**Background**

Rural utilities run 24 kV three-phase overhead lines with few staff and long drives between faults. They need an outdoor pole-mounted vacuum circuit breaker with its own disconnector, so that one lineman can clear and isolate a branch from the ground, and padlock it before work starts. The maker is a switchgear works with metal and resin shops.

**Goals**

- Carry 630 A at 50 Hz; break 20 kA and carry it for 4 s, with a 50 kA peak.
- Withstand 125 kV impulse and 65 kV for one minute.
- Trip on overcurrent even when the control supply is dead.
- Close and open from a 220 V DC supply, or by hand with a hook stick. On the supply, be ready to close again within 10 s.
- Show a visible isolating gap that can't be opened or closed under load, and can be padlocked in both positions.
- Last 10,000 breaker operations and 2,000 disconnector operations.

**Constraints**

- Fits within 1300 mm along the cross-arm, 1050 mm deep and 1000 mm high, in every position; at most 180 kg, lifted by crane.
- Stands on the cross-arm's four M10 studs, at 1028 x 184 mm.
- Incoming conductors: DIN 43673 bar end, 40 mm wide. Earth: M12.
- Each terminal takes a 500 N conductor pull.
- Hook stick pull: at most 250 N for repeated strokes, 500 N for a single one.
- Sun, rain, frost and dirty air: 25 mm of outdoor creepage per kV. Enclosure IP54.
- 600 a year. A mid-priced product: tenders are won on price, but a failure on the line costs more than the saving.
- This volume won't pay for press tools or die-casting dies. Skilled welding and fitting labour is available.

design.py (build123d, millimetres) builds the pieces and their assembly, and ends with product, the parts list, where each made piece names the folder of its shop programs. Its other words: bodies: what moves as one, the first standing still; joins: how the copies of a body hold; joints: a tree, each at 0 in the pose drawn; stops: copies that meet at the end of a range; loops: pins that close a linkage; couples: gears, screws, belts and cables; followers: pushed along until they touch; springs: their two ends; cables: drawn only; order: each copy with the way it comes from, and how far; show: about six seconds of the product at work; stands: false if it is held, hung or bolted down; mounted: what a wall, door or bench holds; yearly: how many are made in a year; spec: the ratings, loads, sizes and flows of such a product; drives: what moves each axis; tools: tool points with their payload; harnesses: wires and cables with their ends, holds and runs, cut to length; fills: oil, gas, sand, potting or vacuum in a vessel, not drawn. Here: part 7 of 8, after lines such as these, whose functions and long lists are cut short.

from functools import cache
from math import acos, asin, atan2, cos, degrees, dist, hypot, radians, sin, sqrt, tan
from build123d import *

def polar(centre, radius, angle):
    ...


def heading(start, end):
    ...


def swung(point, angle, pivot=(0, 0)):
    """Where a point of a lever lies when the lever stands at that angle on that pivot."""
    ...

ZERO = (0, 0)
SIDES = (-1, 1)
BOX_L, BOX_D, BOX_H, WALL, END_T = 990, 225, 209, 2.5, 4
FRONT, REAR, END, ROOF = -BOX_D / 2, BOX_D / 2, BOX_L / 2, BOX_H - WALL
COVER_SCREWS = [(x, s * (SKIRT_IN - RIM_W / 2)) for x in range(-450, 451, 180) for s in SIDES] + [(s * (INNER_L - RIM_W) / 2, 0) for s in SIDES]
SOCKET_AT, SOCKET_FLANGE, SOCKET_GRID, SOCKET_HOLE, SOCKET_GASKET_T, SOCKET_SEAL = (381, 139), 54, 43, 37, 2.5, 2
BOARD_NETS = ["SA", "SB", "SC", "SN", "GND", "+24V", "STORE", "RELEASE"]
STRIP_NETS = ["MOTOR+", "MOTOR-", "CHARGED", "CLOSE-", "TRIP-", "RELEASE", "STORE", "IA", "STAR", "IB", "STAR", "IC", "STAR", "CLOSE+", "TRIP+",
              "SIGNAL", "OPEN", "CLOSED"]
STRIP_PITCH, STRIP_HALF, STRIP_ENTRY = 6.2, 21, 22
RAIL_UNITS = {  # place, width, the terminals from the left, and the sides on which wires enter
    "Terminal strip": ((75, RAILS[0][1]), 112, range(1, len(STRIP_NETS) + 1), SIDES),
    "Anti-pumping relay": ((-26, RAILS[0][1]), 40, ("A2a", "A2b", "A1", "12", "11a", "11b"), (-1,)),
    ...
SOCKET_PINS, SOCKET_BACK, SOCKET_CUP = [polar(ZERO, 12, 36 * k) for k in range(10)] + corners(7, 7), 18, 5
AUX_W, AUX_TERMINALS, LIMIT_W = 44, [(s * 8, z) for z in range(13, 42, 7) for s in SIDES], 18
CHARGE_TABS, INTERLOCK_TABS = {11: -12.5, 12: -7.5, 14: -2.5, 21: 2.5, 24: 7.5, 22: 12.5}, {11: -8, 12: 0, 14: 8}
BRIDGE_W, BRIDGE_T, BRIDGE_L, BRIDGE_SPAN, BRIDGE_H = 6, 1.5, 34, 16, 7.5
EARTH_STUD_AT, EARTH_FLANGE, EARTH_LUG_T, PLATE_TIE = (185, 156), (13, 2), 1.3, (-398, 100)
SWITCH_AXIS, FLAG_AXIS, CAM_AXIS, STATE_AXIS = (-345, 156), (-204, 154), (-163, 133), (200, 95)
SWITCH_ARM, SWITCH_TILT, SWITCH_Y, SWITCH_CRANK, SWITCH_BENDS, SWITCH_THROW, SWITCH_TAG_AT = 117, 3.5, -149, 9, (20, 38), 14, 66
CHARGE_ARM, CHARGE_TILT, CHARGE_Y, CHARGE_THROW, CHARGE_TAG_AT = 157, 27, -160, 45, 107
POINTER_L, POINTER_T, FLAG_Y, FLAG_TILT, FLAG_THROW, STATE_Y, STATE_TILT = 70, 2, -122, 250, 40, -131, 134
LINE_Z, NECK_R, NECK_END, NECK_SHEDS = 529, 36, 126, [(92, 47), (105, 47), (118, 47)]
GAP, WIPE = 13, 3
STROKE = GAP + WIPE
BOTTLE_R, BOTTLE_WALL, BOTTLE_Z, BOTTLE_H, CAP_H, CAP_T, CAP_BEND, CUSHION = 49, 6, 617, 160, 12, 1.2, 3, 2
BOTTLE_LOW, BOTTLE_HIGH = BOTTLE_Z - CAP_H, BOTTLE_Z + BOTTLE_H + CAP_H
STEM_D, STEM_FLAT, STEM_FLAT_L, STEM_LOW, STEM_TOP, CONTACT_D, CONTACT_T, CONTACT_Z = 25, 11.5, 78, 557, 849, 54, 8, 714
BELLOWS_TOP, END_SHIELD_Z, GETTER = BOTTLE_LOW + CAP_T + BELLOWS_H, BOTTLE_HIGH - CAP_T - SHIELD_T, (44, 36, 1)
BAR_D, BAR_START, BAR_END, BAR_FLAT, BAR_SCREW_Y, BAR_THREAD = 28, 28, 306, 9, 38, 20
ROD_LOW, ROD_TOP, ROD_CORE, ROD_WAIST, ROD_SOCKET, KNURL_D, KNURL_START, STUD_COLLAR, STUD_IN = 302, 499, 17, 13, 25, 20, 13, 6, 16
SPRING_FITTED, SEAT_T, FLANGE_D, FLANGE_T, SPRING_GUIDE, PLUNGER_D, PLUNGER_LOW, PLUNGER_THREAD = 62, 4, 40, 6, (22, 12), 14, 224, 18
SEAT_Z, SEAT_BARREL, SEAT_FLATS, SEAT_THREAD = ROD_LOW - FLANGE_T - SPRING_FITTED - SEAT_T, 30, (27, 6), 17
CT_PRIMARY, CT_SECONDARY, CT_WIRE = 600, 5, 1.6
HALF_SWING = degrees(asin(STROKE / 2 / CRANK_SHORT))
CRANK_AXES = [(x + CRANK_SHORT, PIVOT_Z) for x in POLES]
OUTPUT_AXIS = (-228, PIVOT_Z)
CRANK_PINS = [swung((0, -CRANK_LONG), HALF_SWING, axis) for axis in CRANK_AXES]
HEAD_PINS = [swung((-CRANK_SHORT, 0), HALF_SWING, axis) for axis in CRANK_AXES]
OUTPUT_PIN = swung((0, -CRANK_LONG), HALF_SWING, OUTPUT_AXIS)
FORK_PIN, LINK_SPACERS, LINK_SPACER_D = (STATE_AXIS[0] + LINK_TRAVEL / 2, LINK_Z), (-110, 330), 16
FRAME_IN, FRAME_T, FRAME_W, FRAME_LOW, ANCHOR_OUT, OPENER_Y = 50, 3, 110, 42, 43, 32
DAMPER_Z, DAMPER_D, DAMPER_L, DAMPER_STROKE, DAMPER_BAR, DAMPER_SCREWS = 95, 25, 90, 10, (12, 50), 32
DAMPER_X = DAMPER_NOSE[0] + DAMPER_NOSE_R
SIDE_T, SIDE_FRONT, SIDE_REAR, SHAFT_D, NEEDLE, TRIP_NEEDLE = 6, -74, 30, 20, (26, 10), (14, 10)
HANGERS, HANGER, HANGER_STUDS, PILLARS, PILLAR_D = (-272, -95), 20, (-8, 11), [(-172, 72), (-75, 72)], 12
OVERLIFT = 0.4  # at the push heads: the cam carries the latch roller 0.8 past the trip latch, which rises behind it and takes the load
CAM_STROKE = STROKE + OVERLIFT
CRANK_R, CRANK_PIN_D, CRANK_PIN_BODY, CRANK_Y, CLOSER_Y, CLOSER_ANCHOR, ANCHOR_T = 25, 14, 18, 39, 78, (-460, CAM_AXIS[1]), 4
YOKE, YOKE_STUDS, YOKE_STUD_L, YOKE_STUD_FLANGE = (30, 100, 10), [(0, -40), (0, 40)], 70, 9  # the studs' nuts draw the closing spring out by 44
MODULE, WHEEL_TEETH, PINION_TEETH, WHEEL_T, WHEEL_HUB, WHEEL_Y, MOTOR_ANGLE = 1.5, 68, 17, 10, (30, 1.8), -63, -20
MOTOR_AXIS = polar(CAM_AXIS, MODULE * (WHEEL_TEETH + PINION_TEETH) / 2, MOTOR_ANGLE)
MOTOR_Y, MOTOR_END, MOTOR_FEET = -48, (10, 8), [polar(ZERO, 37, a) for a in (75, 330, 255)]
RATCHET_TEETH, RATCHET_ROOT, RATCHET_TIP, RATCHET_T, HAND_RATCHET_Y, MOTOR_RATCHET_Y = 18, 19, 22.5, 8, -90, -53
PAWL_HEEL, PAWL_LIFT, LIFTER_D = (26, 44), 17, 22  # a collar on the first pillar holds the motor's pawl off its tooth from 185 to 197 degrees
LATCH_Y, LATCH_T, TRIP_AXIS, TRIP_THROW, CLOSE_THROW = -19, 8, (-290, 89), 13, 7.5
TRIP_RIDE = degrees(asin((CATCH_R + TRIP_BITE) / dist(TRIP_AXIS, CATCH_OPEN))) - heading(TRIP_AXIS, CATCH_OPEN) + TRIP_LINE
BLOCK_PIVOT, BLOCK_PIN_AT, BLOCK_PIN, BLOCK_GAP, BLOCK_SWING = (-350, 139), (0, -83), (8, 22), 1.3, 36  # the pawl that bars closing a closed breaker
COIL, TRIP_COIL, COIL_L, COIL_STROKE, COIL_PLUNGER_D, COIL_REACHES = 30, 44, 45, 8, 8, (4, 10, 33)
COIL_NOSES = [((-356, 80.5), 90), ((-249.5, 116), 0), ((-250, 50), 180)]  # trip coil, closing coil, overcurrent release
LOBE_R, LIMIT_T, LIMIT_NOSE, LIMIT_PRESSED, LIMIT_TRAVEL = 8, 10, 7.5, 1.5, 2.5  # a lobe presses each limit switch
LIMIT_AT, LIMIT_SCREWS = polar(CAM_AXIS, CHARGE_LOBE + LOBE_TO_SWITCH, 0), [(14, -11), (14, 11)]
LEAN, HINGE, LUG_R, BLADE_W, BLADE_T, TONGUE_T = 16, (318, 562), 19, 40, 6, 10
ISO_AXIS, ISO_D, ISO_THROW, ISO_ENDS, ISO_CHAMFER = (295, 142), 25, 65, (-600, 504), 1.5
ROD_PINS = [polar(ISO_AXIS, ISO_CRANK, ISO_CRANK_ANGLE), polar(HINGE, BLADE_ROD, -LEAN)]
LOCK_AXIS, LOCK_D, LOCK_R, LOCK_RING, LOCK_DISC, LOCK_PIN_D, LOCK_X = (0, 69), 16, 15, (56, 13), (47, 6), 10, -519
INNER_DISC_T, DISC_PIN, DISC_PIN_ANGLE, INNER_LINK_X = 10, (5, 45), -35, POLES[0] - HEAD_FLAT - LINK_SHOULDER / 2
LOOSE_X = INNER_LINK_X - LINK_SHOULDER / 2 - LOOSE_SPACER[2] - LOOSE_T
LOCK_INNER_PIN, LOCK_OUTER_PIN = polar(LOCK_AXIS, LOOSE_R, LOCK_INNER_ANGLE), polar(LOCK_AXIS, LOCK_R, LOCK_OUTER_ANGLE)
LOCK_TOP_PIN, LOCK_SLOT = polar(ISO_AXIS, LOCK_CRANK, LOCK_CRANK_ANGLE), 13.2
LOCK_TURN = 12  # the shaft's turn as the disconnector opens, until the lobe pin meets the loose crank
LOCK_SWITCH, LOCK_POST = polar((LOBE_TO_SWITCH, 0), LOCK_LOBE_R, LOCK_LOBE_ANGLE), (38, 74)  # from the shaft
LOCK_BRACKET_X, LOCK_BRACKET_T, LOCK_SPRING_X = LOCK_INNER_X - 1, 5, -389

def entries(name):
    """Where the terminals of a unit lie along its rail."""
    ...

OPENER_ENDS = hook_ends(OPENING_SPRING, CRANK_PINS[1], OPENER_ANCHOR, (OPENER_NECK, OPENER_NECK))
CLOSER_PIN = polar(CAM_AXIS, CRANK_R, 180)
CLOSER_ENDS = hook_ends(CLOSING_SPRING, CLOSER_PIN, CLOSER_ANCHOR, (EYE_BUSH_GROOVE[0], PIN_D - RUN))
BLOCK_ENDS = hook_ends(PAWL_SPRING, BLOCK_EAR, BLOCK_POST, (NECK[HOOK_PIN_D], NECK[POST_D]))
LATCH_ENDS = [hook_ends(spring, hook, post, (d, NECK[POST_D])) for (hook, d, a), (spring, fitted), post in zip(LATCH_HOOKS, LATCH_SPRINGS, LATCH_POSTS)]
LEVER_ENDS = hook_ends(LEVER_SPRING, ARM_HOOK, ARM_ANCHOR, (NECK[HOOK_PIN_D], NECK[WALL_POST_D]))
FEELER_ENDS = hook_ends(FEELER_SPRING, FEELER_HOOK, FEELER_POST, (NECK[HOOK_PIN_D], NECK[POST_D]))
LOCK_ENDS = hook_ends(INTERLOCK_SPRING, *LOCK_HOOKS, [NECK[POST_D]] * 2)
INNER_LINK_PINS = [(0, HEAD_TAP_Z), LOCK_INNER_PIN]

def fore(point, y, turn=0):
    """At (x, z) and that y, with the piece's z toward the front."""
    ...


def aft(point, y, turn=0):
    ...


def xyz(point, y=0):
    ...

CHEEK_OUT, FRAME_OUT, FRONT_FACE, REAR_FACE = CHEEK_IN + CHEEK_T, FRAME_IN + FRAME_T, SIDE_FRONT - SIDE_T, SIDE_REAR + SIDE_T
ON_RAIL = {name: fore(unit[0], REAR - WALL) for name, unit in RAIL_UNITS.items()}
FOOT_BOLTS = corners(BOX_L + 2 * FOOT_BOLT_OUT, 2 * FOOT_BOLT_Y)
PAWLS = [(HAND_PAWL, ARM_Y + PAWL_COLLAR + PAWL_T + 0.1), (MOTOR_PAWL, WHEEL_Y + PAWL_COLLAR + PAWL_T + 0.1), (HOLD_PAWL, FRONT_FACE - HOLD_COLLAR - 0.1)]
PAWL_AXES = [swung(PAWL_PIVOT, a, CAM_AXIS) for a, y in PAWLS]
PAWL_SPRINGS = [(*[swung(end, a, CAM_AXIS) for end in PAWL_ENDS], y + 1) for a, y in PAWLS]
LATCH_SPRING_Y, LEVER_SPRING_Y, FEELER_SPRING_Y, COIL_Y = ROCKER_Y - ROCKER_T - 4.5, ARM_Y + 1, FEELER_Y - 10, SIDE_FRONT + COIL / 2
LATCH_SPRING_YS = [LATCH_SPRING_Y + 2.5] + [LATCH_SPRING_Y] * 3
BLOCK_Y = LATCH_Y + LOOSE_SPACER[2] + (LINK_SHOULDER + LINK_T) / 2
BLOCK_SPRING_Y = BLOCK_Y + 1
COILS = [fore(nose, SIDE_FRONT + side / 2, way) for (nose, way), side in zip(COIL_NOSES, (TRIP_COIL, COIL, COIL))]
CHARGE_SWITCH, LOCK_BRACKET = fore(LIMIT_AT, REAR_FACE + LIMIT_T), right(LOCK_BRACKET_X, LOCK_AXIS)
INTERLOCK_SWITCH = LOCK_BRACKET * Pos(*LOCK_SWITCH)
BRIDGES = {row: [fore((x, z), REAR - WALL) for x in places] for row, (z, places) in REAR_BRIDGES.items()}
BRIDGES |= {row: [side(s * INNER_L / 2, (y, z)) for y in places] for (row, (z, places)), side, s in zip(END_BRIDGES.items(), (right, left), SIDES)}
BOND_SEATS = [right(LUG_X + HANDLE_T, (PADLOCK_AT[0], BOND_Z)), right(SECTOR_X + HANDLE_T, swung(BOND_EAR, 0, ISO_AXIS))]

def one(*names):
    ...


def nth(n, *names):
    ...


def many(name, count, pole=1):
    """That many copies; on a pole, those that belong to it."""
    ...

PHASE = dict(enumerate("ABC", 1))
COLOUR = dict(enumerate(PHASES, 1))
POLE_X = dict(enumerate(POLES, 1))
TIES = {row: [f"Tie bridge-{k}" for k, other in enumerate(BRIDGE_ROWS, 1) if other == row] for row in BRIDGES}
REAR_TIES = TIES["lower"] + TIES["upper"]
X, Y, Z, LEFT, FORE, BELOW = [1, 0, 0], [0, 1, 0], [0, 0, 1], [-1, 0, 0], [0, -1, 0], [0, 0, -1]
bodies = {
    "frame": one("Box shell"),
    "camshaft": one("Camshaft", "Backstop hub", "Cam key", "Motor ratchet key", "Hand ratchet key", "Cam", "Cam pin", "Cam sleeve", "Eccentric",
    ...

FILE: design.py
for n, p in PHASE.items():
    bodies[f"crank {p}"] = nth(n, "Bell crank", "Head pin", "Head clip") + one("Blocking pin") * (n == 1)
    bodies[f"head {p}"] = nth(n, "Push head", "Head nut", "Spring seat", "Contact spring") + one("Link screw") * (n == 1)
    bodies[f"contact {p}"] = nth(n, "Moving stem", "Moving contact", "Bellows shield", "Stem clamp", "Stud washer", "Stem bolt", "Rod stud",
                                 "Drive rod", "Rod plunger", "Wipe washer", "Wipe screw")
    bodies[f"blade {p}"] = nth(n, "Hinge bolt", "Hinge nut", "Blade spacer", "Blade bolt", "Blade nut", "Blade pin", "Blade washer", "Split pin") \
        + one(f"{COLOUR[n]} blade cover") + many("Blade", 2, n) + many("Disc spring", 2, n) + many("Blade spring", 2, n) + many("Tip washer", 2, n)
    bodies[f"push rod {p}"] = nth(n, "Push rod core", "Push rod sheds", "Lower rod eye", "Upper rod eye") \
        + many("Push rod fitting", 2, n) + many("Eye nut", 2, n)


def joined(how, base, others):
    return [[other, base, how] for other in others]


joins = [
    *joined("weld", "Box shell-1", one("Right end plate", "Left end plate", "Earth boss", "Pointer boss", "Nameplate bracket", "Position bracket")
            + many("Long rim", 2) + many("Lifting eye", 2) + many("Blind boss", 4) + many("Roof bar", 2) + many("Rail stud", 4) + many("Wall pin", 4)
            + one("Wall post", "Earth stud") + many("Bush boss", 3) + many("Plate post", 2) + many("Nut bar", 2) + many("Wall lug", 2) + REAR_TIES),
    *joined("weld", "Left end plate-1", one("Short rim", "Nut bar", "Interlock boss") + many("Yoke stud", 2) + TIES["left"]),
    *joined("weld", "Case cover-1", many("Case side", 2)), ["Interlock bracket-1", "Interlock boss-1", "weld"], ["Spring anchor-1", "Anchor yoke-1", "weld"],
    *joined("weld", "Front plate-1", many("Bearing ring", 2) + many("Coil lug", 2) + one("Trip bearing ring", "Coil shelf")),
    *joined("weld", "Rear plate-1", ["Backstop housing-1", "Bearing ring-3", "Trip bearing ring-2"]), *joined("weld", "Cross tie-1", many("Damper cheek", 2)),
    *joined("weld", "Right end plate-1", nth(2, "Short rim", "Nut bar") + TIES["right"]),
    *joined("weld", "Beam-1", one("Right arm", "Left arm") + many("Post seat", 3)),
    *joined("weld", "Output shaft-1", many("Output lever", 2)), *joined("weld", "Roller boss-1", many("Output lever", 2)),
    *joined("weld", "Interlock disc-1", one("Interlock shaft", "Interlock pin")),
    ["Lever hub-1", "Open-close lever-1", "weld"], ["Lever hub-2", "Charging lever-1", "weld"], *joined("weld", "Spring crank-1", one("Crank pin", "Camshaft")),
    *joined("weld", "Handle arm-2", one("Handle arm", "Handle hub")),
    *joined("weld", "Left arm-1", one("Stop pin", "Padlock lug") + ["Lifting eye-3"]), ["Lifting eye-4", "Right arm-1", "weld"], ["Holding pin-1", "Front plate-1", "weld"], ["Slotted strap-1", "Link rod-1", "weld"],
    ["Interlock crank-1", "Crank hub-4", "weld"], ["Stop sector-1", "Crank hub-5", "weld"],
    ["Bearing boss-1", "Left arm-1", "weld"], ["Bearing boss-2", "Right arm-1", "weld"],
    *[[*nth(k, "Arm bush", "Bearing boss"), "press"] for k in (1, 2)], ["Cam pin-1", "Cam-1", "press"],
    *joined("press", "Front plate-1", many("Front bearing", 2) + many("Latch post", 4) + one("Trip bearing", "Front post", "Feeler post", "Latch rest")),
    *joined("press", "Rear plate-1", many("Rear bearing", 2) + nth(2, "Trip bearing")), ["Backstop-1", "Backstop housing-1", "press"],
    *[[*nth(k, "Hanger dowel", "Roof bar"), "press"] for k in (1, 2)], *joined("press", "Interlock boss-1", many("Interlock bush", 2)),
    ["Flag bush-1", "Pointer boss-1", "press"], ["Blocking pin-1", "Bell crank-1", "press"],
    *joined("press", "Pawl arm-1", nth(1, "Pawl pin", "Pawl post", "Ear pin")),
    *joined("press", "Rocker-1", many("Hook pin", 2)), ["Hook pin-3", "Feeler-1", "press"],
    *[[*bodies[f"{name} pawl"], "press"] for name in ("hand", "motor", "holding", "blocking")],
    ["Lobe pin-1", "Inner disc-1", "press"], ["Interlock post-1", "Interlock bracket-1", "press"],
    *joined("press", "Gear wheel-1", nth(2, "Pawl pin", "Pawl post")),
    *joined("press", "Trip latch-1", one("Trip shaft", "Latch pin")), *joined("press", "Closing latch-1", ["Latch pin-2", "Blocking rest-1", "Blocking post-1"]),
    *joined("press", "Disconnector shaft-1", many("Hub pin", 6)), ["Disc pin-1", "Interlock shaft-1", "press"],
    *[join for spacer in many("Link spacer", 2) + one("Reset pin") for join in joined("weld", spacer, many("Link plate", 2))],
    ["Spring pin-1", "Link plate-2", "press"], ["Circlip-1", "Camshaft-1", "snap"],
    *joined("snap", "Terminal rail-1", one("Terminal strip", "Anti-pumping relay")),
    *joined("snap", "Terminal rail-2", one("Heater", "Interposing transformer", "Trip capacitor")),
]
for n in PHASE:
    joins += [[*nth(n, a, b), how] for a, b, how in (
        ("Fixed cap", "Envelope", "braze"), ("Bellows cap", "Envelope", "braze"), ("Vapour shield", "Envelope", "braze"), ("End shield", "Fixed cap", "braze"),
        ("End shield", "Fixed stem", "braze"), ("Fixed contact", "Fixed stem", "braze"), ("Moving contact", "Moving stem", "braze"),
        ("Bellows shield", "Moving stem", "braze"), ("Bellows", "Bellows cap", "weld"), ("Getter", "End shield", "weld"),
        ("Stem guide", "Bellows cap", "glue"), ("Cushion", "Envelope", "overmould"), ("Pole body", "Cushion", "overmould"),
        ("Pole body", "Fixed stem", "overmould"), ("Pole body", "Lower terminal", "overmould"),
        ("Pole jacket", "Pole body", "overmould"), ("Pole jacket", "Fixed stem", "overmould"),
        ("Drive rod", "Rod stud", "overmould"), ("Drive rod", "Rod plunger", "overmould"),
        ("Head bush", "Pole bracket", "press"), ("Stem clamp", "Moving stem", "press"), ("Upper terminal", "Fixed stem", "clamp"),
        ("Transformer body", "Transformer winding", "overmould"), ("Transformer body", "Transformer core", "overmould"),
        ("Conduit", "Transformer body", "glue"), ("Transformer winding", "Transformer core", "linked"),
        ("Post sheds", "Post core", "overmould"), ("Push rod sheds", "Push rod core", "overmould"),
        ("Contact tongue", "Line pad", "solder"))]  # the last is silver brazed with the torch
    joins += [[f"Pole body-{n}", insert, "overmould"] for insert in many("Foot insert", 4, n)]
    joins += joined("weld", f"Pole bracket-{n}", many("Bracket cheek", 2, n)) + joined("weld", f"Crank hub-{n}", many("Rod crank", 2, n))
    for insulator in ("Post", "Push rod"):
        for fitting in many(f"{insulator} fitting", 2, n):
            joins += [[fitting, f"{insulator} core-{n}", "crimp"], [f"{insulator} sheds-{n}", fitting, "overmould"]]

# ---------------------------------------------------------------- joints (about +y is clockwise, seen from the front)


def hinge(name, moves, at, axis, on="frame", **more):
    return {"name": name, "type": "hinge", "on": on, "moves": moves, "at": at, "axis": axis, **more}


def slide(name, moves, at, axis, span, on="frame", **more):
    return {"name": name, "type": "slide", "on": on, "moves": moves, "at": at, "axis": axis, "range": span, **more}


CLOSED, HAND_STROKE = 2 * HALF_SWING, 2 * 360 / RATCHET_TEETH
LIFTED = CLOSED * CAM_STROKE / STROKE
RELEASED = {"open-close": SWITCH_THROW, "breaker": LIFTED, "disconnector": 0, "interlock": LOCK_TURN}  # what a whole turn of the camshaft needs
joints = [
    hinge("breaker", "output lever", xyz(OUTPUT_AXIS), Y, range=[0, LIFTED], after={"disconnector": 0, "interlock": 0}, holds_by=["Trip latch-1", "Latch roller-1"]),
    hinge("links", "link plates", xyz(OUTPUT_PIN), Y, "output lever"),
    hinge("position", "position flag", xyz(STATE_AXIS, FRONT), Y),
    slide("damper", "damper plunger", [DAMPER_X, 0, DAMPER_Z], LEFT, [0, DAMPER_STROKE]),
    # Gear wheel and charging lever each drive the camshaft one way by a pawl; the backstop keeps it, with the holding pawl in reserve,
    # and past dead centre the closing latch.
    hinge("charge", "gear wheel", xyz(CAM_AXIS, WHEEL_Y), Y, after=RELEASED),
    hinge("overrun", "camshaft", xyz(CAM_AXIS, WHEEL_Y), Y, "gear wheel", after=RELEASED),  # by hand or by the closing spring, ahead of the motor's pawl
    hinge("motor", "motor shaft", xyz(MOTOR_AXIS, MOTOR_Y), Y),
    hinge("hand charge", "charging lever", xyz(CAM_AXIS, FRONT), Y, range=[0, CHARGE_THROW]),
    *[hinge(name, name, xyz(axis, y), FORE, on, range=[0, PAWL_LIFT])
      for name, on, axis, (a, y) in zip(("hand pawl", "motor pawl", "holding pawl"), ("charging lever", "gear wheel", "frame"), PAWL_AXES, PAWLS)],
    hinge("charge flag", "charge flag", xyz(FLAG_AXIS, FRONT), FORE, range=[0, FLAG_THROW + 2]),

    slide("charge switch", "switch plunger", xyz(LIMIT_AT, REAR_FACE + 6.5), X, [0, LIMIT_TRAVEL]),
    slide("interlock switch", "interlock plunger", [LOCK_BRACKET_X + 3.5, *swung(LOCK_SWITCH, 0, LOCK_AXIS)], Y, [0, LIMIT_TRAVEL]),
    hinge("open-close", "open-close lever", xyz(SWITCH_AXIS, FRONT), Y, range=[-SWITCH_THROW, SWITCH_THROW]),
    hinge("closing latch", "closing latch", xyz(OUTPUT_AXIS, LATCH_Y), FORE, range=[0, CLOSE_THROW + 1]),
    hinge("blocking pawl", "blocking pawl", xyz(BLOCK_PIVOT, BLOCK_Y), Y, "closing latch", range=[0, BLOCK_SWING]),
    hinge("trip latch", "trip latch", xyz(TRIP_AXIS, LATCH_Y), Y, range=[-TRIP_RIDE, TRIP_THROW + 2 - TRIP_RIDE]),
    *[slide(name, body, xyz(nose, COIL_Y), xyz(polar(ZERO, 1, way)), [0, COIL_STROKE], **more)
      for name, body, (nose, way), more in zip(("trip coil", "closing coil", "overcurrent release"), ("trip plunger", "closing plunger", "release plunger"),
                                               COIL_NOSES, ({}, {}, {"after": {"breaker": LIFTED, "disconnector": 0, "interlock": LOCK_TURN}}))],
    hinge("disconnector", "disconnector shaft", [0, *ISO_AXIS], X, range=[0, ISO_THROW], after={"breaker": 0, "interlock": 0},
          holds_by=["Blade-1", "Hinge lug-1"]),
]
loops, springs = [], []
followers = [
    {"joint": "damper", "between": ["Damper plunger-1", "Bell crank-2"], "toward": 1},
    *[{"joint": name, "between": [f"Pawl-{k}", "Hand ratchet-1"], "toward": -1} for k, name in enumerate(("hand pawl", "holding pawl"), 1)],
    {"joint": "motor pawl", "between": one("Motor pawl", "Motor ratchet", "Lifter pillar"), "toward": -1},
    {"joint": "interlock switch", "between": one("Interlock plunger", "Inner disc"), "toward": -1},
    {"joint": "charge flag", "between": ["Feeler-1", "Eccentric-1"], "toward": 1},
    {"joint": "charge switch", "between": ["Switch plunger-1", "Spring crank-1"], "toward": -1},
    {"joint": "closing latch", "between": ["Closing latch-1", "Rocker-1", "Solenoid plunger-1"], "toward": -1},
    {"joint": "blocking pawl", "between": one("Blocking pawl", "Blocking pin"), "toward": -1},
    {"joint": "trip latch", "between": ["Trip latch-1", "Latch roller-1", "Rocker-1", "Trip plunger-1", "Release plunger-1"], "toward": -1},
]
for n, p in PHASE.items():
    x = POLE_X[n]
    joints += [
        hinge(f"crank {p}", f"crank {p}", xyz(CRANK_AXES[n - 1]), Y),
        slide(f"head {p}", f"head {p}", [x, 0, ROOF], Z, [0, CAM_STROKE]),
        slide(f"wipe {p}", f"contact {p}", [x, 0, SEAT_Z], Z, [-WIPE - OVERLIFT, 0], f"head {p}"),
        hinge(f"blade {p}", f"blade {p}", [x, *HINGE], X),
        hinge(f"push rod {p}", f"push rod {p}", [x, *ROD_PINS[0]], X, "disconnector shaft"),
    ]
    loops += [
        {"between": ["link plates", f"crank {p}"], "at": xyz(CRANK_PINS[n - 1]), "axis": Y},
        {"between": [f"head {p}", f"crank {p}"], "type": "slot", "along": X, "at": xyz(HEAD_PINS[n - 1]), "axis": Y},
        {"between": [f"push rod {p}", f"blade {p}"], "at": [x, *ROD_PINS[1]], "axis": X},
    ]
    followers += [{"joint": f"wipe {p}", "between": nth(n, "Moving contact", "Fixed contact"), "toward": 1}]
    springs += [
        {"copy": f"Contact spring-{n}", "from": [f"head {p}", [x, 0, SEAT_Z + SEAT_T]], "to": [f"contact {p}", [x, 0, ROD_LOW - FLANGE_T]]},
        {"copy": f"Bellows-{n}", "from": ["frame", [x, 0, BOTTLE_LOW + CAP_T]], "to": [f"contact {p}", [x, 0, BELLOWS_TOP]]},
        {"copy": f"Foil link-{n}", "from": ["frame", [x, BAR_SCREW_Y, LINE_Z - BAR_FLAT]], "to": [f"contact {p}", [x, 10, STEM_LOW]]},
    ]
joints += [
    hinge("inner link", "inner link", [INNER_LINK_X, *INNER_LINK_PINS[0]], X, "head A"),
    hinge("loose crank", "loose crank", [LOOSE_X, *LOCK_AXIS], X),
    hinge("interlock", "interlock shaft", [LOOSE_X, *LOCK_AXIS], X, "loose crank", range=[0, LOCK_TURN], after={"disconnector": ISO_THROW, "breaker": 0}),
    hinge("interlock link", "interlock link", [LOCK_X, *LOCK_TOP_PIN], X, "disconnector shaft"),
]
loops += [
    {"between": ["position flag", "link plates"], "type": "slot", "along": xyz(polar(ZERO, 1, heading(STATE_AXIS, FORK_PIN))), "at": xyz(FORK_PIN), "axis": Y},
    {"between": ["inner link", "loose crank"], "at": [INNER_LINK_X, *LOCK_INNER_PIN], "axis": X},
    {"between": ["interlock link", "interlock shaft"], "type": "slot", "along": [0, *polar(ZERO, 1, heading(LOCK_TOP_PIN, LOCK_OUTER_PIN))],
     "at": [LOCK_X, *LOCK_OUTER_PIN], "axis": X},
]


def pulls(copy, body, hook, post, y, on="frame"):
    return {"copy": copy, "from": [on, xyz(post, y)], "to": [body, xyz(hook, y)]}


springs += [
    pulls("Closing spring-1", "camshaft", CLOSER_PIN, CLOSER_ENDS[1], CLOSER_Y),
    *[pulls(copy, "link plates", *OPENER_ENDS, s * OPENER_Y) for copy, s in zip(many("Opening spring", 2), SIDES)],
    pulls("Lever spring-1", "charging lever", *LEVER_ENDS, LEVER_SPRING_Y),
    pulls("Feeler spring-1", "charge flag", *FEELER_ENDS, FEELER_SPRING_Y),
    pulls("Pawl spring-4", "blocking pawl", *BLOCK_ENDS, BLOCK_SPRING_Y, "closing latch"),
    *[pulls(copy, body, *ends, on) for copy, body, ends, on in zip(many("Pawl spring", 3), ("hand pawl", "motor pawl", "holding pawl"), PAWL_SPRINGS,
                                                                   ("charging lever", "gear wheel", "frame"))],
    *[pulls(copy, body, *ends, y) for copy, body, ends, y in zip(one("Trip spring") + many("Latch spring", 3),
                                                                 ("trip latch", "closing latch", "open-close lever", "open-close lever"), LATCH_ENDS, LATCH_SPRING_YS)],
    {"copy": "Interlock spring-1", "from": ["frame", [LOCK_SPRING_X, *LOCK_ENDS[1]]], "to": ["interlock shaft", [LOCK_SPRING_X, *LOCK_ENDS[0]]]},
]

# ---------------------------------------------------------------- order of assembly


def put(copies, way=None, travel=30, **more):
    return {"put": [copies] if isinstance(copies, str) else copies, **({"from": way, "travel": travel} if way else {}), **more}


def in_turn(copies, way, travel=30):
    return [put(copy, way, travel) for copy in copies]


def group(name, first, *rest):
    return {"group": name, "steps": [put(first), *rest]}


POST_UP, POST_DOWN = [0, *polar(ZERO, 1, 90 - LEAN)], [0, *polar(ZERO, -1, 90 - LEAN)]
ROD_UP, ROD_DOWN = [0, *polar(ZERO, 1, heading(*ROD_PINS))], [0, *polar(ZERO, -1, heading(*ROD_PINS))]
LINK_UP = [0, *polar(ZERO, 1, heading(LOCK_OUTER_PIN, LOCK_TOP_PIN))]

box_steps = [
    put("Box shell-1"), put(many("Lifting eye", 2) + many("Blind boss", 4), Z),
    put(one("Earth boss", "Pointer boss", "Nameplate bracket", "Position bracket") + many("Bush boss", 3) + many("Plate post", 2), FORE),
    put(many("Roof bar", 2), BELOW, 220), put(many("Rail stud", 4) + one("Earth stud") + many("Nut bar", 2) + REAR_TIES, path=[[0, -20, 0], [0, 0, -200]]),
    put(many("Wall pin", 4) + one("Wall post", "Wall lug"), path=[[0, 20, 0], [0, 0, -200]]), put("Wall lug-2", path=[[0, -20, 0], [0, 0, -200]]),
    group("left end", "Left end plate-1", put("Interlock boss-1", LEFT, 100),
          put(one("Interlock bracket", "Short rim") + many("Yoke stud", 2) + TIES["left"], X, 100)),
    group("right end", "Right end plate-1", put(["Short rim-2", *TIES["right"]], LEFT)),
    put("@left end", LEFT, 100), put("@right end", X), put(many("Long rim", 2), BELOW, 50),
    put("Interlock bush-1", LEFT), put("Interlock bush-2", path=[[20, 0, 0], [0, 0, -90]]), put(many("Hanger stud", 4) + many("Hanger dowel", 2), BELOW, 220),
    *in_turn([many("Bush seal", 3) + one("Flag bush"), "Shaft bush-1", many("Bush screw", 3, 3)], FORE),
    put(many("Gland", 3), Y), put(many("Gland nut", 3), path=[[0, -20, 0], [0, 0, -130]]),
    group("case cover", "Case cover-1", put("Case side-1", FORE), put("Case side-2", Y)),
    group("case", "Case tray-1", *in_turn(["Case gasket-1", many("Tray stop", 2)], LEFT),
          *in_turn([many("Board spacer", 4), "Delay board-1", many("Board screw", 4), "@case cover"], X), put("Case screw-1", FORE), put("Case screw-2", Y)),
    put("@case", path=[[0, 0, -66], [50, 0, 0]]), put(many("Tray screw", 2) + one("Grommet"), path=[[-30, 0, 0], [0, 0, -190]]),
    group("interlock shaft", "Interlock shaft-1", *in_turn(one("Interlock disc", "Interlock pin"), LEFT), put("Interlock seal-1", X, 110)),
    put("@interlock shaft", LEFT, 130),
]


def pole_steps(n):
    p = PHASE[n]
    c = lambda name: f"{name}-{n}"
    return [
        group(f"fixed end {p}", c("End shield"), put(c("Getter"), BELOW), put(c("Fixed stem"), BELOW, 100), put(c("Fixed contact"), BELOW),
              put(c("Fixed cap"), Z, 80)),
        group(f"moving end {p}", c("Moving stem"), put(c("Moving contact"), Z), *in_turn(nth(n, "Bellows shield", "Bellows", "Bellows cap"), BELOW, 120)),
        group(f"interrupter {p}", c("Envelope"), put(c("Vapour shield"), Z, 140), put(f"@moving end {p}", BELOW, 100), put(f"@fixed end {p}", Z, 80)),
        group(f"foil link {p}", c("Foil link"), put(c("Stud washer"), Y, 70), put(c("Stem bolt"), BELOW, 80), put(c("Stem clamp"), Z)),
        group(f"drive rod {p}", c("Rod plunger"), put(c("Drive rod"), in_place="poured"), put(c("Rod stud"), Z, 40),
              *in_turn(nth(n, "Contact spring", "Spring seat", "Wipe washer", "Wipe screw"), BELOW, 120)),
        group(f"push head {p}", c("Push head"), put(c("Head nut"), Z)),
        group(f"pole {p}", f"@interrupter {p}", put(c("Stem guide"), BELOW, 90), *[put(copy, in_place="poured") for copy in nth(n, "Cushion", "Pole body")],
              put(c("Lower terminal"), Y, 260), put(many("Foot insert", 4, n), BELOW), put(c("Pole jacket"), in_place="poured"),
              *in_turn([f"@foil link {p}", c("Foil plate"), many("Foil washer", 2, n), many("Foil screw", 2, n), f"@drive rod {p}", f"@push head {p}"], BELOW, 400),
              put(c("Upper terminal"), Z, 50), put(many("Terminal screw", 2, n), X, 120), put(f"{COLOUR[n]} terminal cover-1", Z, 70)),
        group(f"bracket {p}", c("Pole bracket"), put(many("Bracket cheek", 2, n), BELOW), put(c("Head bush"), Z)),
        put(f"@bracket {p}", path=[[0, 0, -22], [-POLE_X[n] / 30, 0, -1], [0, 0, -18], [-POLE_X[n] / 7.5, 0, -1], [0, 0, -190]]),
        put([c("Pole seal"), *many("Bolt seal", 4, n)], Z, 50), put(f"@pole {p}", Z, 760),
        *in_turn([many("Pole washer", 4, n), many("Pole bolt", 4, n)], BELOW, 240),
        put(c("Bell crank"), path=[[27, 0, 0], [0, 0, -200]], turn={"at": xyz(HEAD_PINS[n - 1]), "axis": Y, "angle": 20}),
        put(nth(n, "Pivot pin", "Head pin"), path=[[0, -45, 0], [0, 0, -200]]), put(nth(n, "Pivot clip", "Head clip"), BELOW, 200),
    ]


mechanism_steps = [
    group("output lever", "Output shaft-1", put("Output lever-1", FORE, 80), put("Output lever-2", Y), put("Roller boss-1", X, 40), put("Latch roller-1", FORE, 100),
          put("Cam roller-1", X, 50), put(many("Roller washer", 2), X, 50), put("Roller pin-1", Y, 60), put("Roller clip-1", X, 40)),
    group("camshaft", "Camshaft-1", *in_turn(one("Spring crank", "Crank pin"), Y), put("Thrust washer-4", FORE, 150)),
    group("cam", "Cam-1", *in_turn(one("Cam pin", "Closing roller"), FORE), put("Cam pin clip-1", BELOW, 40)),
    group("gear wheel", "Gear wheel-1", put(nth(2, "Pawl pin", "Pawl post"), Y), put("Motor pawl-1", Y), put("Tail pin-2", Y), put("Pawl clip-2", Z, 60),
          put("Pawl spring-2", Y)),
    group("trip latch", "Trip latch-1", put("Trip shaft-1", Y, 80), put("Latch pin-1", FORE, 40)),
    group("closing latch", "Closing latch-1", put("Latch pin-2", FORE, 50), put(one("Blocking rest", "Blocking post"), Y)),
    group("shafts", "@output lever", *in_turn(["@closing latch", "Latch sleeve-1"], FORE, 80), put("@cam", xyz(polar(ZERO, 1, -20)), 90)),
    group("front plate", "Front plate-1", put(one("Holding pin", "Bearing ring", "Trip bearing ring"), FORE),
          put(["Bearing ring-2", "Coil shelf-1", *many("Coil lug", 2)], Y),
          put(many("Front bearing", 2) + one("Trip bearing", "Front post", "Feeler post"), FORE),
          put(many("Latch post", 4) + many("Motor spacer", 3) + one("Latch rest"), Y),
          group("rocker", "Rocker-1", put(many("Hook pin", 2), FORE), put(many("Latch spring", 3)[1:], FORE)), put("@rocker", Y)),
    group("mechanism", "Rear plate-1", put(["Backstop housing-1", "Bearing ring-3"], FORE), put("Trip bearing ring-2", Y),
          put(many("Rear bearing", 2) + nth(2, "Trip bearing"), Y),
          put(many("Hanger", 2) + one("Lifter pillar", "Pillar"), FORE),
          *in_turn([many("Plate washer", 2, 2), many("Plate bolt", 2, 2) + many("Rear plate screw", 2)], Y),
          put("@camshaft", Y, 150), put("Thrust washer-3", FORE, 150), put("Cam key-1", path=[[-5, 0, 0], [0, -30, 0], [-30, 0, 0]]),
          *in_turn([one("Backstop", "Backstop hub"), "@shafts", "Cam sleeve-1"], FORE, 150), put("Motor ratchet key-1", LEFT, 20),
          *in_turn(["Motor ratchet-1", "@gear wheel", "Thrust washer-1", "@trip latch", "@front plate"], FORE, 150),
          *in_turn([many("Plate washer", 2), many("Plate bolt", 2) + many("Front plate screw", 2)], FORE, 50),
          put(one("Trip spring", "Latch spring"), path=[[0, -6, 0], [0, 0, -140]]),
          put("Thrust washer-2", FORE, 70), put("Hand ratchet key-1", LEFT, 20),
          *in_turn(["Eccentric-1", "Hand ratchet-1", "Circlip-1", "Pawl spring-3", "Pawl-2", "Tail pin-3"], FORE), put("Pawl clip-3", BELOW, 80),
          put("Spring eye bush-1", Y, 50), put("Crank clip-1", BELOW, 110), put(one("Charge switch", "Switch plunger"), Y, 60),
          put(many("Switch screw", 2), Y, 60)),
    group("pawl arm", "Pawl arm-1", put(one("Pawl pin", "Pawl post", "Ear pin"), Y), put("Pawl-1", Y), put("Tail pin-1", Y), put("Pawl clip-1", Z, 40),
          put("Pawl spring-1", Y)),
    *[put(copy, path=[[0, 30, 0], [0, 0, -200]]) for copy in ("@pawl arm", "Stop arm-1", "Switch sleeve-1", "Lever spring-1")],
    put("Blocking pin-1", path=[[0, -20, 0], [0, 0, -120]]), put("@mechanism", BELOW, 220),
    *[put(many(name, 4), path=[[0, 0, -20], [5, 0, 0], [0, 0, -200]]) for name in ("Hanger washer", "Hanger nut")],
    # Motor and coils go in, and come out as spares, through the open bottom
    group("motor", one("Motor", "Motor shaft"), put("Pinion-1", FORE)), put("@motor", path=[[6, 0, 0], [12, 0, 12], [57, 0, 0], [0, -5, 0], [0, 0, -170]]),
    put(many("Motor screw", 3), path=[[0, 44, 0], [12, 0, 12], [40, 0, 0], [0, 0, -170]]),
    put(one("Solenoid", "Solenoid plunger"), BELOW, 150, turn={"at": xyz(TRIP_AXIS), "axis": FORE, "angle": 90}),
    put(one("Trip solenoid", "Trip plunger"), BELOW, 90), put(many("Solenoid screw", 4), BELOW, 110),
    # Until here each lever shaft stands half in, and carries its arm; the order shows only its going home
    *[step for n, name in enumerate(("Switch shaft", "Charging shaft"), 1)
      for step in (group(name.lower(), f"{name}-1", *in_turn(nth(n, "Lever seal", "Lever bush"), FORE, 80)), put(f"@{name.lower()}", FORE, 170),
                   put(many("Bush screw", 3, n), FORE, 70))],
    put("Rocker nut-1", path=[[0, 11, 0], [0, 0, -200]]),
    group("blocking pawl", "Blocking pawl-1", put("Ear pin-2", Y)), put(["@blocking pawl", "Link screw spacer-2"], path=[[8, 0, 0], [0, 0, -200]]),
    put("Link screw-3", path=[[0, 14.5, 0], [0, 0, -200]]), put("Pawl spring-4", path=[[0, 2, 0], [0, 0, -200]]),
    group("feeler", "Feeler-1", put("Hook pin-3", FORE), put("Feeler sleeve-1", Y)), put("@feeler", path=[[-20, 0, 0], [0, 0, -200]]),
    group("flag shaft", "Flag shaft-1", put("Shaft seal-2", Y, 50)), put("@flag shaft", FORE, 110), put("Shaft clip-2", LEFT, 20),
    put("Feeler spring-1", path=[[0, -7, 0], [-25, 0, 0], [0, 3, 0], [0, 0, -190]]),
    # The closing spring is hooked in slack, with the yoke at the studs' ends, and the nuts then draw it out; the order shows it at its fitted length
    group("spring anchor", "Anchor yoke-1", put("Spring anchor-1", X)), put("@spring anchor", path=[[YOKE_STUD_L + 2, 0, 0], [30, 0, 0], [0, 0, -190]]),
    *[put(many(name, 2), path=[[YOKE_STUD_L, 0, 0], [30, 0, 0], [0, 0, -190]]) for name in ("Yoke washer", "Yoke nut")],
    put("Closing spring-1", BELOW, 170), put("Anchor pin-1", path=[[0, -40, 0], [0, 0, -160]]), put("Anchor clip-1", BELOW, 160),
]

linkage_steps = [
    *[put(copies, path=[[0, -35, 0], [0, 0, -170]])
      for copies in (many("Terminal rail", 2) + one("Earth lock washer"), many("Rail nut", 4) + one("Earth nut"))],
    *[put(copy, path=[[0, -32, 0], [0, 0, -170]]) for copy in one(*RAIL_UNITS)],
    group("inner disc", "Inner disc-1", put("Lobe pin-1", X)), put("@inner disc", path=[[21, 0, 0], [0, 0, -130]]),
    put("Disc pin-1", [0, *polar(ZERO, 1, DISC_PIN_ANGLE - 90)], 120), put("Loose crank-1", path=[[20, 0, 0], [0, 0, -90]]),
    put(one("Loose crank clip", "Link screw spacer"), BELOW, 90),
    put("Inner link-1", BELOW, 160), put("Link screw-1", path=[[-15, 0, 0], [0, 30, 0], [50, 0, 0], [0, 0, -160]]),
    put("Link screw-2", path=[[20, 0, 0], [0, 0, -90]]),
    *[put(copies, path=[[30, 0, 0], [0, 0, -160]])
      for copies in ("Interlock post-1", one("Interlock switch", "Interlock plunger"), many("Interlock switch screw", 2), "Interlock spring-1")],
    group("damper frame", "Cross tie-1", put(many("Damper cheek", 2), LEFT), put("Damper bar-1", LEFT), put(many("Damper bar screw", 2), FORE, 60),
          put(many("Damper bar screw", 2, 2), Y, 60), put(one("Damper", "Damper plunger"), LEFT, 50), put("Damper nut-1", LEFT, 80), put("Damper nut-2", X, 40),
          put(one("Auxiliary switch", "Auxiliary rotor"), Y, 50), put(many("Auxiliary screw", 2), path=[[0, -15, 0], [70, 0, 0]]),
          *[put(stud, path=[[0, -s * 16, 0], [0, 0, -30]]) for stud, s in zip(many("Anchor stud", 2), SIDES)], put("Anchor nut-1", FORE, 60),
          put("Anchor nut-2", Y, 60)),
    put("@damper frame", path=[[3, 0, 0], [0, 0, -220]]),
    *in_turn([many("Cheek washer", 4) + many("Cross tie washer", 4), many("Cheek bolt", 4) + many("Cross tie bolt", 4)], BELOW, 230),
    put("Position fork-1", BELOW, 120), group("position shaft", "Position shaft-1", put("Shaft seal-1", Y, 190)), put("@position shaft", FORE, 250),
    put("Shaft clip-1", LEFT, 20),
    group("link plates", "Link plate-1", put(many("Link spacer", 2), Y), put("Link plate-2", Y), put("Reset pin-1", FORE)), put("@link plates", BELOW, 80),
    put(many("Link pin", 3), path=[[0, -26, 0], [0, 0, -80]]), put("Output pin-1", path=[[0, -50, 0], [0, 0, -80]]),
    put("Spring pin-1", path=[[0, 52, 0], [0, 0, -80]]),
    put(many("Link clip", 3) + one("Output clip", "Spring pin clip"), BELOW, 80), put(many("Opening spring", 2), BELOW, 80),
    *in_turn([one("Overcurrent release", "Release plunger"), many("Solenoid screw", 2, 3)], BELOW, 80),
]

front_steps = [
    group("open-close lever", "Open-close lever-1", put("Lever hub-1", Y), put(one("Open tag", "Close tag"), FORE), put(many("Lever rivet", 4), FORE)),
    group("charging lever", "Charging lever-1", put("Lever hub-2", Y), put("Charge tag-1", FORE), put(many("Lever rivet", 2, 3), FORE)),
    put(one("Nameplate", "Position plate", "Earth washer", "Socket gasket", "Pointer sleeve"), FORE, 80),
    *[put(many("Plate nut", 8)[k::2], path=[[0, 0, 15 * s], [0, -70, 0]]) for k, s in enumerate(SIDES)],
    put(one("Charge plate", "Control socket") + nth(2, "Earth washer"), FORE, 90), put(many("Socket washer", 4), FORE, 80),
    put(many("Plate screw", 8) + many("Charge plate screw", 2) + many("Socket screw", 4) + one("Earth tag"), FORE, 80),
    put(many("Socket nut", 4), path=[[0, 30, 0], [0, 0, -180]]), put(one("Earth bolt", "Socket cap") + many("Pointer", 2), FORE, 80),
    put(many("Pointer washer", 2), FORE, 80), put(many("Pointer screw", 2), FORE, 80),
    *in_turn(["@open-close lever", "@charging lever", many("Lever washer", 2), many("Lever lock washer", 2), many("Lever nut", 2)], FORE),
    *in_turn(["End tag-1", many("End tag screw", 2)], X, 50),
]


def phase_steps(n):
    p = PHASE[n]
    c = lambda name: f"{name}-{n}"
    fittings, ends, nuts = (many(name, 2, n) for name in ("Post fitting", "Push rod fitting", "Eye nut"))
    blades, discs, coils, seats = (many(name, 2, n) for name in ("Blade", "Disc spring", "Blade spring", "Tip washer"))
    return [
        group(f"transformer {p}", c("Transformer core"), put(c("Transformer winding"), in_place="wound"), put(c("Transformer body"), in_place="poured"),
              put(c("Conduit"), BELOW)),
        put(f"@transformer {p}", Y, 200), put(c("Shed collar"), Y, 60), put(c("Hinge lug"), Y, 50),
        *in_turn([many("Lug washer", 4, n)[:2], many("Lug bolt", 2, n)], LEFT, 100), *in_turn([many("Lug washer", 4, n)[2:], many("Lug nut", 2, n)], X, 100),
    ], [
        group(f"post {p}", c("Post core"), put(fittings[0], POST_DOWN), put(fittings[1], POST_UP), put(c("Post sheds"), in_place="poured")),
        group(f"fixed contact {p}", c("Line pad"), put(c("Contact tongue"), POST_UP)),
        put(f"@post {p}", POST_UP, 100), *in_turn([many("Post washer", 2, n), many("Post bolt", 2, n)], POST_DOWN, 80),
        put(f"@fixed contact {p}", POST_UP), *in_turn([many("Pad washer", 2, n), many("Pad screw", 2, n)], POST_UP, 80),
        group(f"push rod {p}", c("Push rod core"), put(ends[0], ROD_DOWN, 40), put(ends[1], ROD_UP, 40), put(c("Push rod sheds"), in_place="poured"),
              put(nuts[0], ROD_DOWN), put(nuts[1], ROD_UP), put(c("Lower rod eye"), ROD_DOWN, 40), put(c("Upper rod eye"), ROD_UP, 40)),
        put(f"@push rod {p}", ROD_UP, 500), put(c("Rod pin"), path=[[-30, 0, 0], [0, 0, -100]]), put(c("Rod clip"), BELOW, 100),
        put(blades[0], LEFT), put(c("Blade spacer"), X), put(blades[1], X), put(discs[0], LEFT), put(discs[1], X),
        put(nth(n, "Hinge bolt", "Blade pin"), LEFT, 50), put(nth(n, "Hinge nut", "Blade washer"), X),
        put(c("Split pin"), Z, 50), put(f"{COLOUR[n]} blade cover-1", POST_UP, 60),
        *in_turn([coils[0], seats[0], c("Blade bolt")], LEFT, 80), *in_turn([coils[1], seats[1], c("Blade nut")], X, 40),
    ]


frame_steps = [
    *[group(f"rod crank {p}", f"Crank hub-{n}", *in_turn(many("Rod crank", 2, n), X)) for n, p in PHASE.items()],
    group("interlock crank", "Crank hub-4", put("Interlock crank-1", X)), group("stop sector", "Crank hub-5", put("Stop sector-1", LEFT)),
    group("handle", "Handle hub-1", put("Handle arm-2", LEFT), put("Handle arm-1", LEFT), put(nth(2, "Open tag", "Close tag"), LEFT),
          put(many("Handle rivet", 4), LEFT)),
    group("left arm", "Left arm-1", *in_turn(one("Bearing boss", "Stop pin", "Padlock lug"), X), put("Lifting eye-3", Z)),
    group("right arm", "Right arm-1", put("Bearing boss-2", LEFT), put("Lifting eye-4", Z)),
    group("disconnector frame", "Beam-1", put(many("Post seat", 3), POST_UP), put("@left arm", LEFT, 60), put("@right arm", X, 60), put("Arm bush-1", LEFT),
          put("Arm bush-2", X), put("@stop sector", path=[[9, 0, 0], [0, 0, -140]]), *in_turn([f"@rod crank {p}" for p in PHASE.values()], BELOW, 120),
          put("Disconnector shaft-1", LEFT, 1020), put("@interlock crank", LEFT, 110), put("@handle", LEFT, 60), put(many("Hub pin", 6), FORE, 50),
          put(many("Bond nut", 2), path=[[0, -30, 0], [0, 0, -140]]),
          *in_turn([many("Bond washer", 2), many("Bond bolt", 2)], X)),
    put("@disconnector frame", path=[[0, 20, 0], [0, 300, 0]]), *in_turn([many("Arm washer", 4), many("Arm bolt", 4)], Y),
]

last_steps = [
    group("interlock link", "Slotted strap-1", *in_turn(one("Link rod", "Clevis nut", "Link clevis"), LINK_UP, 40)),
    put("@interlock link", LEFT, turn={"at": [LOCK_X, *LOCK_OUTER_PIN], "axis": X, "angle": 10}), put("Clevis pin-1", LEFT),
    put("Clevis clip-1", Z, 25), put("Strap washer-1", LEFT), put("Split pin-4", Z),
    group("bottom cover", "Bottom cover-1", put("Breather-1", BELOW), put("Breather nut-1", Z)),
    *in_turn(["Cover gasket-1", many("Cover stop", len(COVER_SCREWS)), "@bottom cover", many("Cover screw", len(COVER_SCREWS)), many("Foot bolt", 4)], BELOW, 50),
    *[put(copy, path=[[0, 0, 25], [0, -60 * (y < 0), 0], [x / 10, 0, 0]])
      for copy, (x, y) in zip(many("Foot washer", 4) + many("Foot nut", 4), 2 * FOOT_BOLTS)],
]

order = [*box_steps, *[step for n in PHASE for step in pole_steps(n)], *mechanism_steps, *linkage_steps, *front_steps,
         *[step for n in PHASE for step in phase_steps(n)[0]], *frame_steps, *[step for n in PHASE for step in phase_steps(n)[1]], *last_steps]

# ---------------------------------------------------------------- wiring


def point(place, *local):
    return list((place * Pos(*local)).position)


def tied(row, bundles, angle=0):
    """Ties on a row of bridges, for bundles of those diameters by the bridge's number; they lie in front of the bar, or that far round toward its underside."""
    return {f"{row} {k}": {"tie": TIES[row][k - 1], "along": Y if row in ("left", "right") else X,
                           "at": point(BRIDGES[row][k - 1], 0,
                                       *polar((0, BRIDGE_H), (BRIDGE_T + (BRIDGE_W - BRIDGE_T) * abs(sin(radians(angle))) + d) / 2, 90 + angle))}
            for k, d in bundles.items()}


def terminals(copy, by, out, pins):
    return {"on": copy, "by": by, "out": out, "at": [sum(axis) / len(pins) for axis in zip(*pins.values())], "pins": {str(pin): at for pin, at in pins.items()}}


def leads(copy, at, out, row):
    return {"on": copy, "by": "lead", "at": at, "out": out, "row": row}


def rail_end(name, side, *pins):
    """Upper or lower entries of a unit on a rail: those that are named, or all."""
    ways = entries(name)
    return terminals(f"{name}-1", "ferrule", [0, 0, side], {pin: point(ON_RAIL[name], ways[pin], side * STRIP_HALF, STRIP_ENTRY) for pin in pins or ways})


def strip_end(side, first, last):
    return rail_end("Terminal strip", side, *range(first, last + 1))


def switch_end(copy, place, out, tabs, *pins):
    return terminals(copy, "spade 4.8", out, {pin: point(place, LIMIT_W, tabs[pin], LIMIT_T / 2) for pin in pins})


def from_strip(branch, wire, ways):
    return [[STRIP_NETS[k - 1], f"{branch}.{k}", end, *wire] for k, end in ways.items()]


MOTOR_WIRE, COIL_WIRE, SIGNAL_WIRE, BOARD_WIRE = ("1 mm2 red", 0.3), ("1 mm2 grey", 1.5), ("0.75 mm2 white", 0.1), ("0.75 mm2 blue", 0.1)
CT_LEAD, CT_LINK, EARTH_WIRE = ("2.5 mm2 black", CT_SECONDARY), ("1.5 mm2 black", CT_SECONDARY), ("2.5 mm2 green-yellow",)
SENSE_WIRE, PULSE_WIRE = ("0.75 mm2 brown", 0.1), ("1.5 mm2 violet", 0.15)  # the release draws 2 A, for 7 ms

mechanism_harness = {
    "name": "Mechanism",
    "after": "Position fork-1",
    "ends": {
        "left strip": strip_end(-1, 1, 7),
        "right strip": strip_end(-1, 14, 18),
        "trip coil": leads("Trip solenoid-1", point(COILS[0], -10, TRIP_COIL / 2, 0), LEFT, Y),
        "closing coil": leads("Solenoid-1", point(COILS[1], -COIL_L, 6, 0), LEFT, Y),
        "release": {**leads("Overcurrent release-1", point(COILS[2], -25, -COIL / 2, 0), Z, Y), "after": "Overcurrent release-1"},
        "motor": leads("Motor-1", point(fore(MOTOR_AXIS, MOTOR_Y), 65, -2.5, -10), BELOW, X),
        "relay": rail_end("Anti-pumping relay", -1),
        "charge": switch_end("Charge switch-1", CHARGE_SWITCH, X, CHARGE_TABS, 11, 12, 14, 21, 24),
        "interlock": switch_end("Interlock switch-1", INTERLOCK_SWITCH, Y, INTERLOCK_TABS, 11, 12),
        "auxiliary": terminals("Auxiliary switch-1", "ferrule", LEFT,
                               {pin: point(aft(STATE_AXIS, FRAME_OUT), -AUX_W / 2, *at) for pin, at in zip((11, 12, 23, 24, 43, 44, 31, 32, 34), AUX_TERMINALS)}),
    },
    "holds": {
        **tied("left", {1: 6.5, 2: 6.5}), **tied("lower", {1: 6.5, 2: 6.5, 3: 6.5, 4: 8, 5: 12, 6: 8, 7: 8}, -30),
        "plate": {"tie": "Front plate-1", "at": xyz(PLATE_TIE, SIDE_FRONT + 3.5), "along": X},
        "lifter": {"tie": "Lifter pillar-1", "at": xyz(polar(PILLARS[0], PILLAR_D / 2 + 3, 90), -36), "along": Y, "after": "Overcurrent release-1"},
        "fork": {"at": [137, 83, 87], "along": X},
        "pillar": {"tie": "Pillar-1", "at": xyz(polar(PILLARS[1], PILLAR_D / 2 + 4, 20), 0), "along": Y},
    },
    "runs": [
        ["trip coil", 130, "left 1", 61, "left 2", 95, [-470, 66, 75], "lower 1", 112, "lower 2", 137, "lower 3", 137, "lower 4", 72, "lower 5", 41, "lower 6",
         41, "lower 7", 52, "fork", 38, "auxiliary"],
        ["closing coil", 112, [-350, -66, 118], "plate", 115, "left 1"],
        {"via": ["lifter", 140, [-150, -18, 77], [-120, -22, 72], [-75, -22, 81], "pillar", 142, [-50, 30, 78], [-38, 68, 76], [-18, 93, 72], "lower 5"],
         "cover": "sleeve"},
        ["release", 72, [-200, -54, 78], "lifter"],
        ["motor", 70, "pillar"],
        ["interlock", 122, [-375, 92, 62], "lower 2"],
        ["charge", 128, [-28, 48, 120], [-24, 72, 96], [-12, 94, 80], "lower 5"],
        ["relay", 55, "lower 5"],
        ["left strip", 52, "lower 5"],
        ["right strip", 40, "fork"],
    ],
    "wires": [
        *from_strip("left strip", MOTOR_WIRE, {1: "charge.11", 2: "motor.2"}), ["MOTOR", "charge.12", "motor.1", *MOTOR_WIRE],
        *from_strip("left strip", SIGNAL_WIRE, {3: "charge.14"}),
        *from_strip("left strip", COIL_WIRE, {4: "relay.A2b", 5: "trip coil.2"}),
        *from_strip("left strip", PULSE_WIRE, {6: "release.1", 7: "release.2"}),
        *from_strip("right strip", COIL_WIRE, {14: "relay.11b", 15: "auxiliary.23"}),
        *[[*wire, *COIL_WIRE] for wire in (
            ("CLOSE+", "relay.11a", "auxiliary.43"), ("ANTI-PUMP", "auxiliary.44", "relay.A1"), ("CLOSE-", "relay.A2a", "closing coil.2"),
            ("CLOSE 1", "relay.12", "auxiliary.11"), ("CLOSE 2", "auxiliary.12", "charge.21"), ("CLOSE 3", "charge.24", "interlock.11"),
            ("CLOSE", "interlock.12", "closing coil.1"), ("TRIP", "auxiliary.24", "trip coil.1"))],
        *from_strip("right strip", SIGNAL_WIRE, {16: "auxiliary.31", 17: "auxiliary.32", 18: "auxiliary.34"}),
    ],
}

control_harness = {
    "name": "Socket and delay board",
    "after": "Control socket-1",
    "ends": {
        "left strip": strip_end(1, 1, 7),
        "middle strip": strip_end(1, 8, 13),
        "right strip": strip_end(1, 14, 18),
        "primary": rail_end("Interposing transformer", 1, *"ABCN"),
        "secondary": rail_end("Interposing transformer", 1, *BOARD_NETS[:4]),
        "capacitor": rail_end("Trip capacitor", 1),
        "heater": rail_end("Heater", 1),
        "socket": terminals("Control socket-1", "solder", Y,
                            {pin: point(fore(SOCKET_AT, FRONT - SOCKET_SEAL), *at, -SOCKET_BACK - SOCKET_CUP) for pin, at in enumerate(SOCKET_PINS, 1)}),
        "board": {"board": "Delay board-1", "ref": "J1", "out": BELOW, "after": "Board screw-1"},
        "earth": {"on": "Earth stud-1", "by": "ring M5", "at": xyz(EARTH_STUD_AT, REAR - WALL - EARTH_FLANGE[1]), "out": Z, "row": FORE},
    },
    "holds": {**tied("upper", {1: 8, 2: 12, 3: 13, 4: 13, 5: 14, 6: 14}), **tied("right", {1: 11, 2: 13})},
    "runs": [
        ["left strip", 52, "upper 1", 41, "upper 2", 41, "upper 3", 141, "upper 4", 91, "upper 5", 57, "upper 6", 85, [465, 88, 175], "right 2"],
        {"via": ["right 2", 108, "right 1", 125, [440, -65, 142], "socket"], "cover": "sleeve"},
        ["middle strip", 51, "upper 2"],
        ["right strip", 56, "upper 3"],
        ["earth", 49, "upper 3"],
        ["heater", 46, "upper 4"],
        ["primary", 61, "upper 4"],
        ["secondary", 36, "upper 5"],
        ["capacitor", 42, "upper 6"],
        ["right 2", 145, [474, 25, 125], [472, 6, 96], [490, 2, 91], [507, 2, 95], "board"],
    ],
    "wires": [
        *from_strip("left strip", MOTOR_WIRE, {1: "socket.1", 2: "socket.2"}),
        *from_strip("right strip", COIL_WIRE, {14: "socket.3", 15: "socket.5"}),
        *from_strip("left strip", COIL_WIRE, {4: "socket.4", 5: "socket.6"}),
        *from_strip("right strip", SIGNAL_WIRE, {16: "socket.7", 17: "socket.8", 18: "socket.9"}),
        *from_strip("left strip", SIGNAL_WIRE, {3: "socket.10"}),
        ["+24V", "socket.11", "board.6", *BOARD_WIRE], ["GND", "socket.12", "capacitor.M2", *BOARD_WIRE],
        ["HEAT+", "socket.13", "heater.L", *SIGNAL_WIRE], ["HEAT-", "socket.14", "heater.N", *SIGNAL_WIRE],
        *from_strip("middle strip", CT_LINK, {8: "primary.A", 10: "primary.B", 12: "primary.C", 9: "primary.N"}),
        *[[net, f"secondary.{net}", f"board.{k}", *SENSE_WIRE] for k, net in enumerate(BOARD_NETS[:4], 1)],
        ["STORE", "board.7", "capacitor.P2", *PULSE_WIRE], ["GND", "board.5", "capacitor.M1", *PULSE_WIRE],
        *from_strip("left strip", PULSE_WIRE, {7: "capacitor.P1", 6: "board.8"}),
        ["PE", "middle strip.13", "earth.1", *EARTH_WIRE],
    ],
}

shaft_bond = {
    "name": "Disconnector earth",
    "after": "Bond bolt-2",
    "ends": {name: {"on": f"Bond bolt-{k}", "by": "ring M8", "at": point(seat, 0, 0, 0), "out": [0, *polar(ZERO, 1, way)], "row": X}
             for k, (name, seat, way) in enumerate(zip(("frame", "shaft"), BOND_SEATS, (200, 180)), 1)},
    "runs": [["frame", 225, [-455, 180, 130], [-460, 215, 92], "shaft"]],
    "wires": [["PE", "frame.1", "shaft.1", "25 mm2 green-yellow flex"]],
}
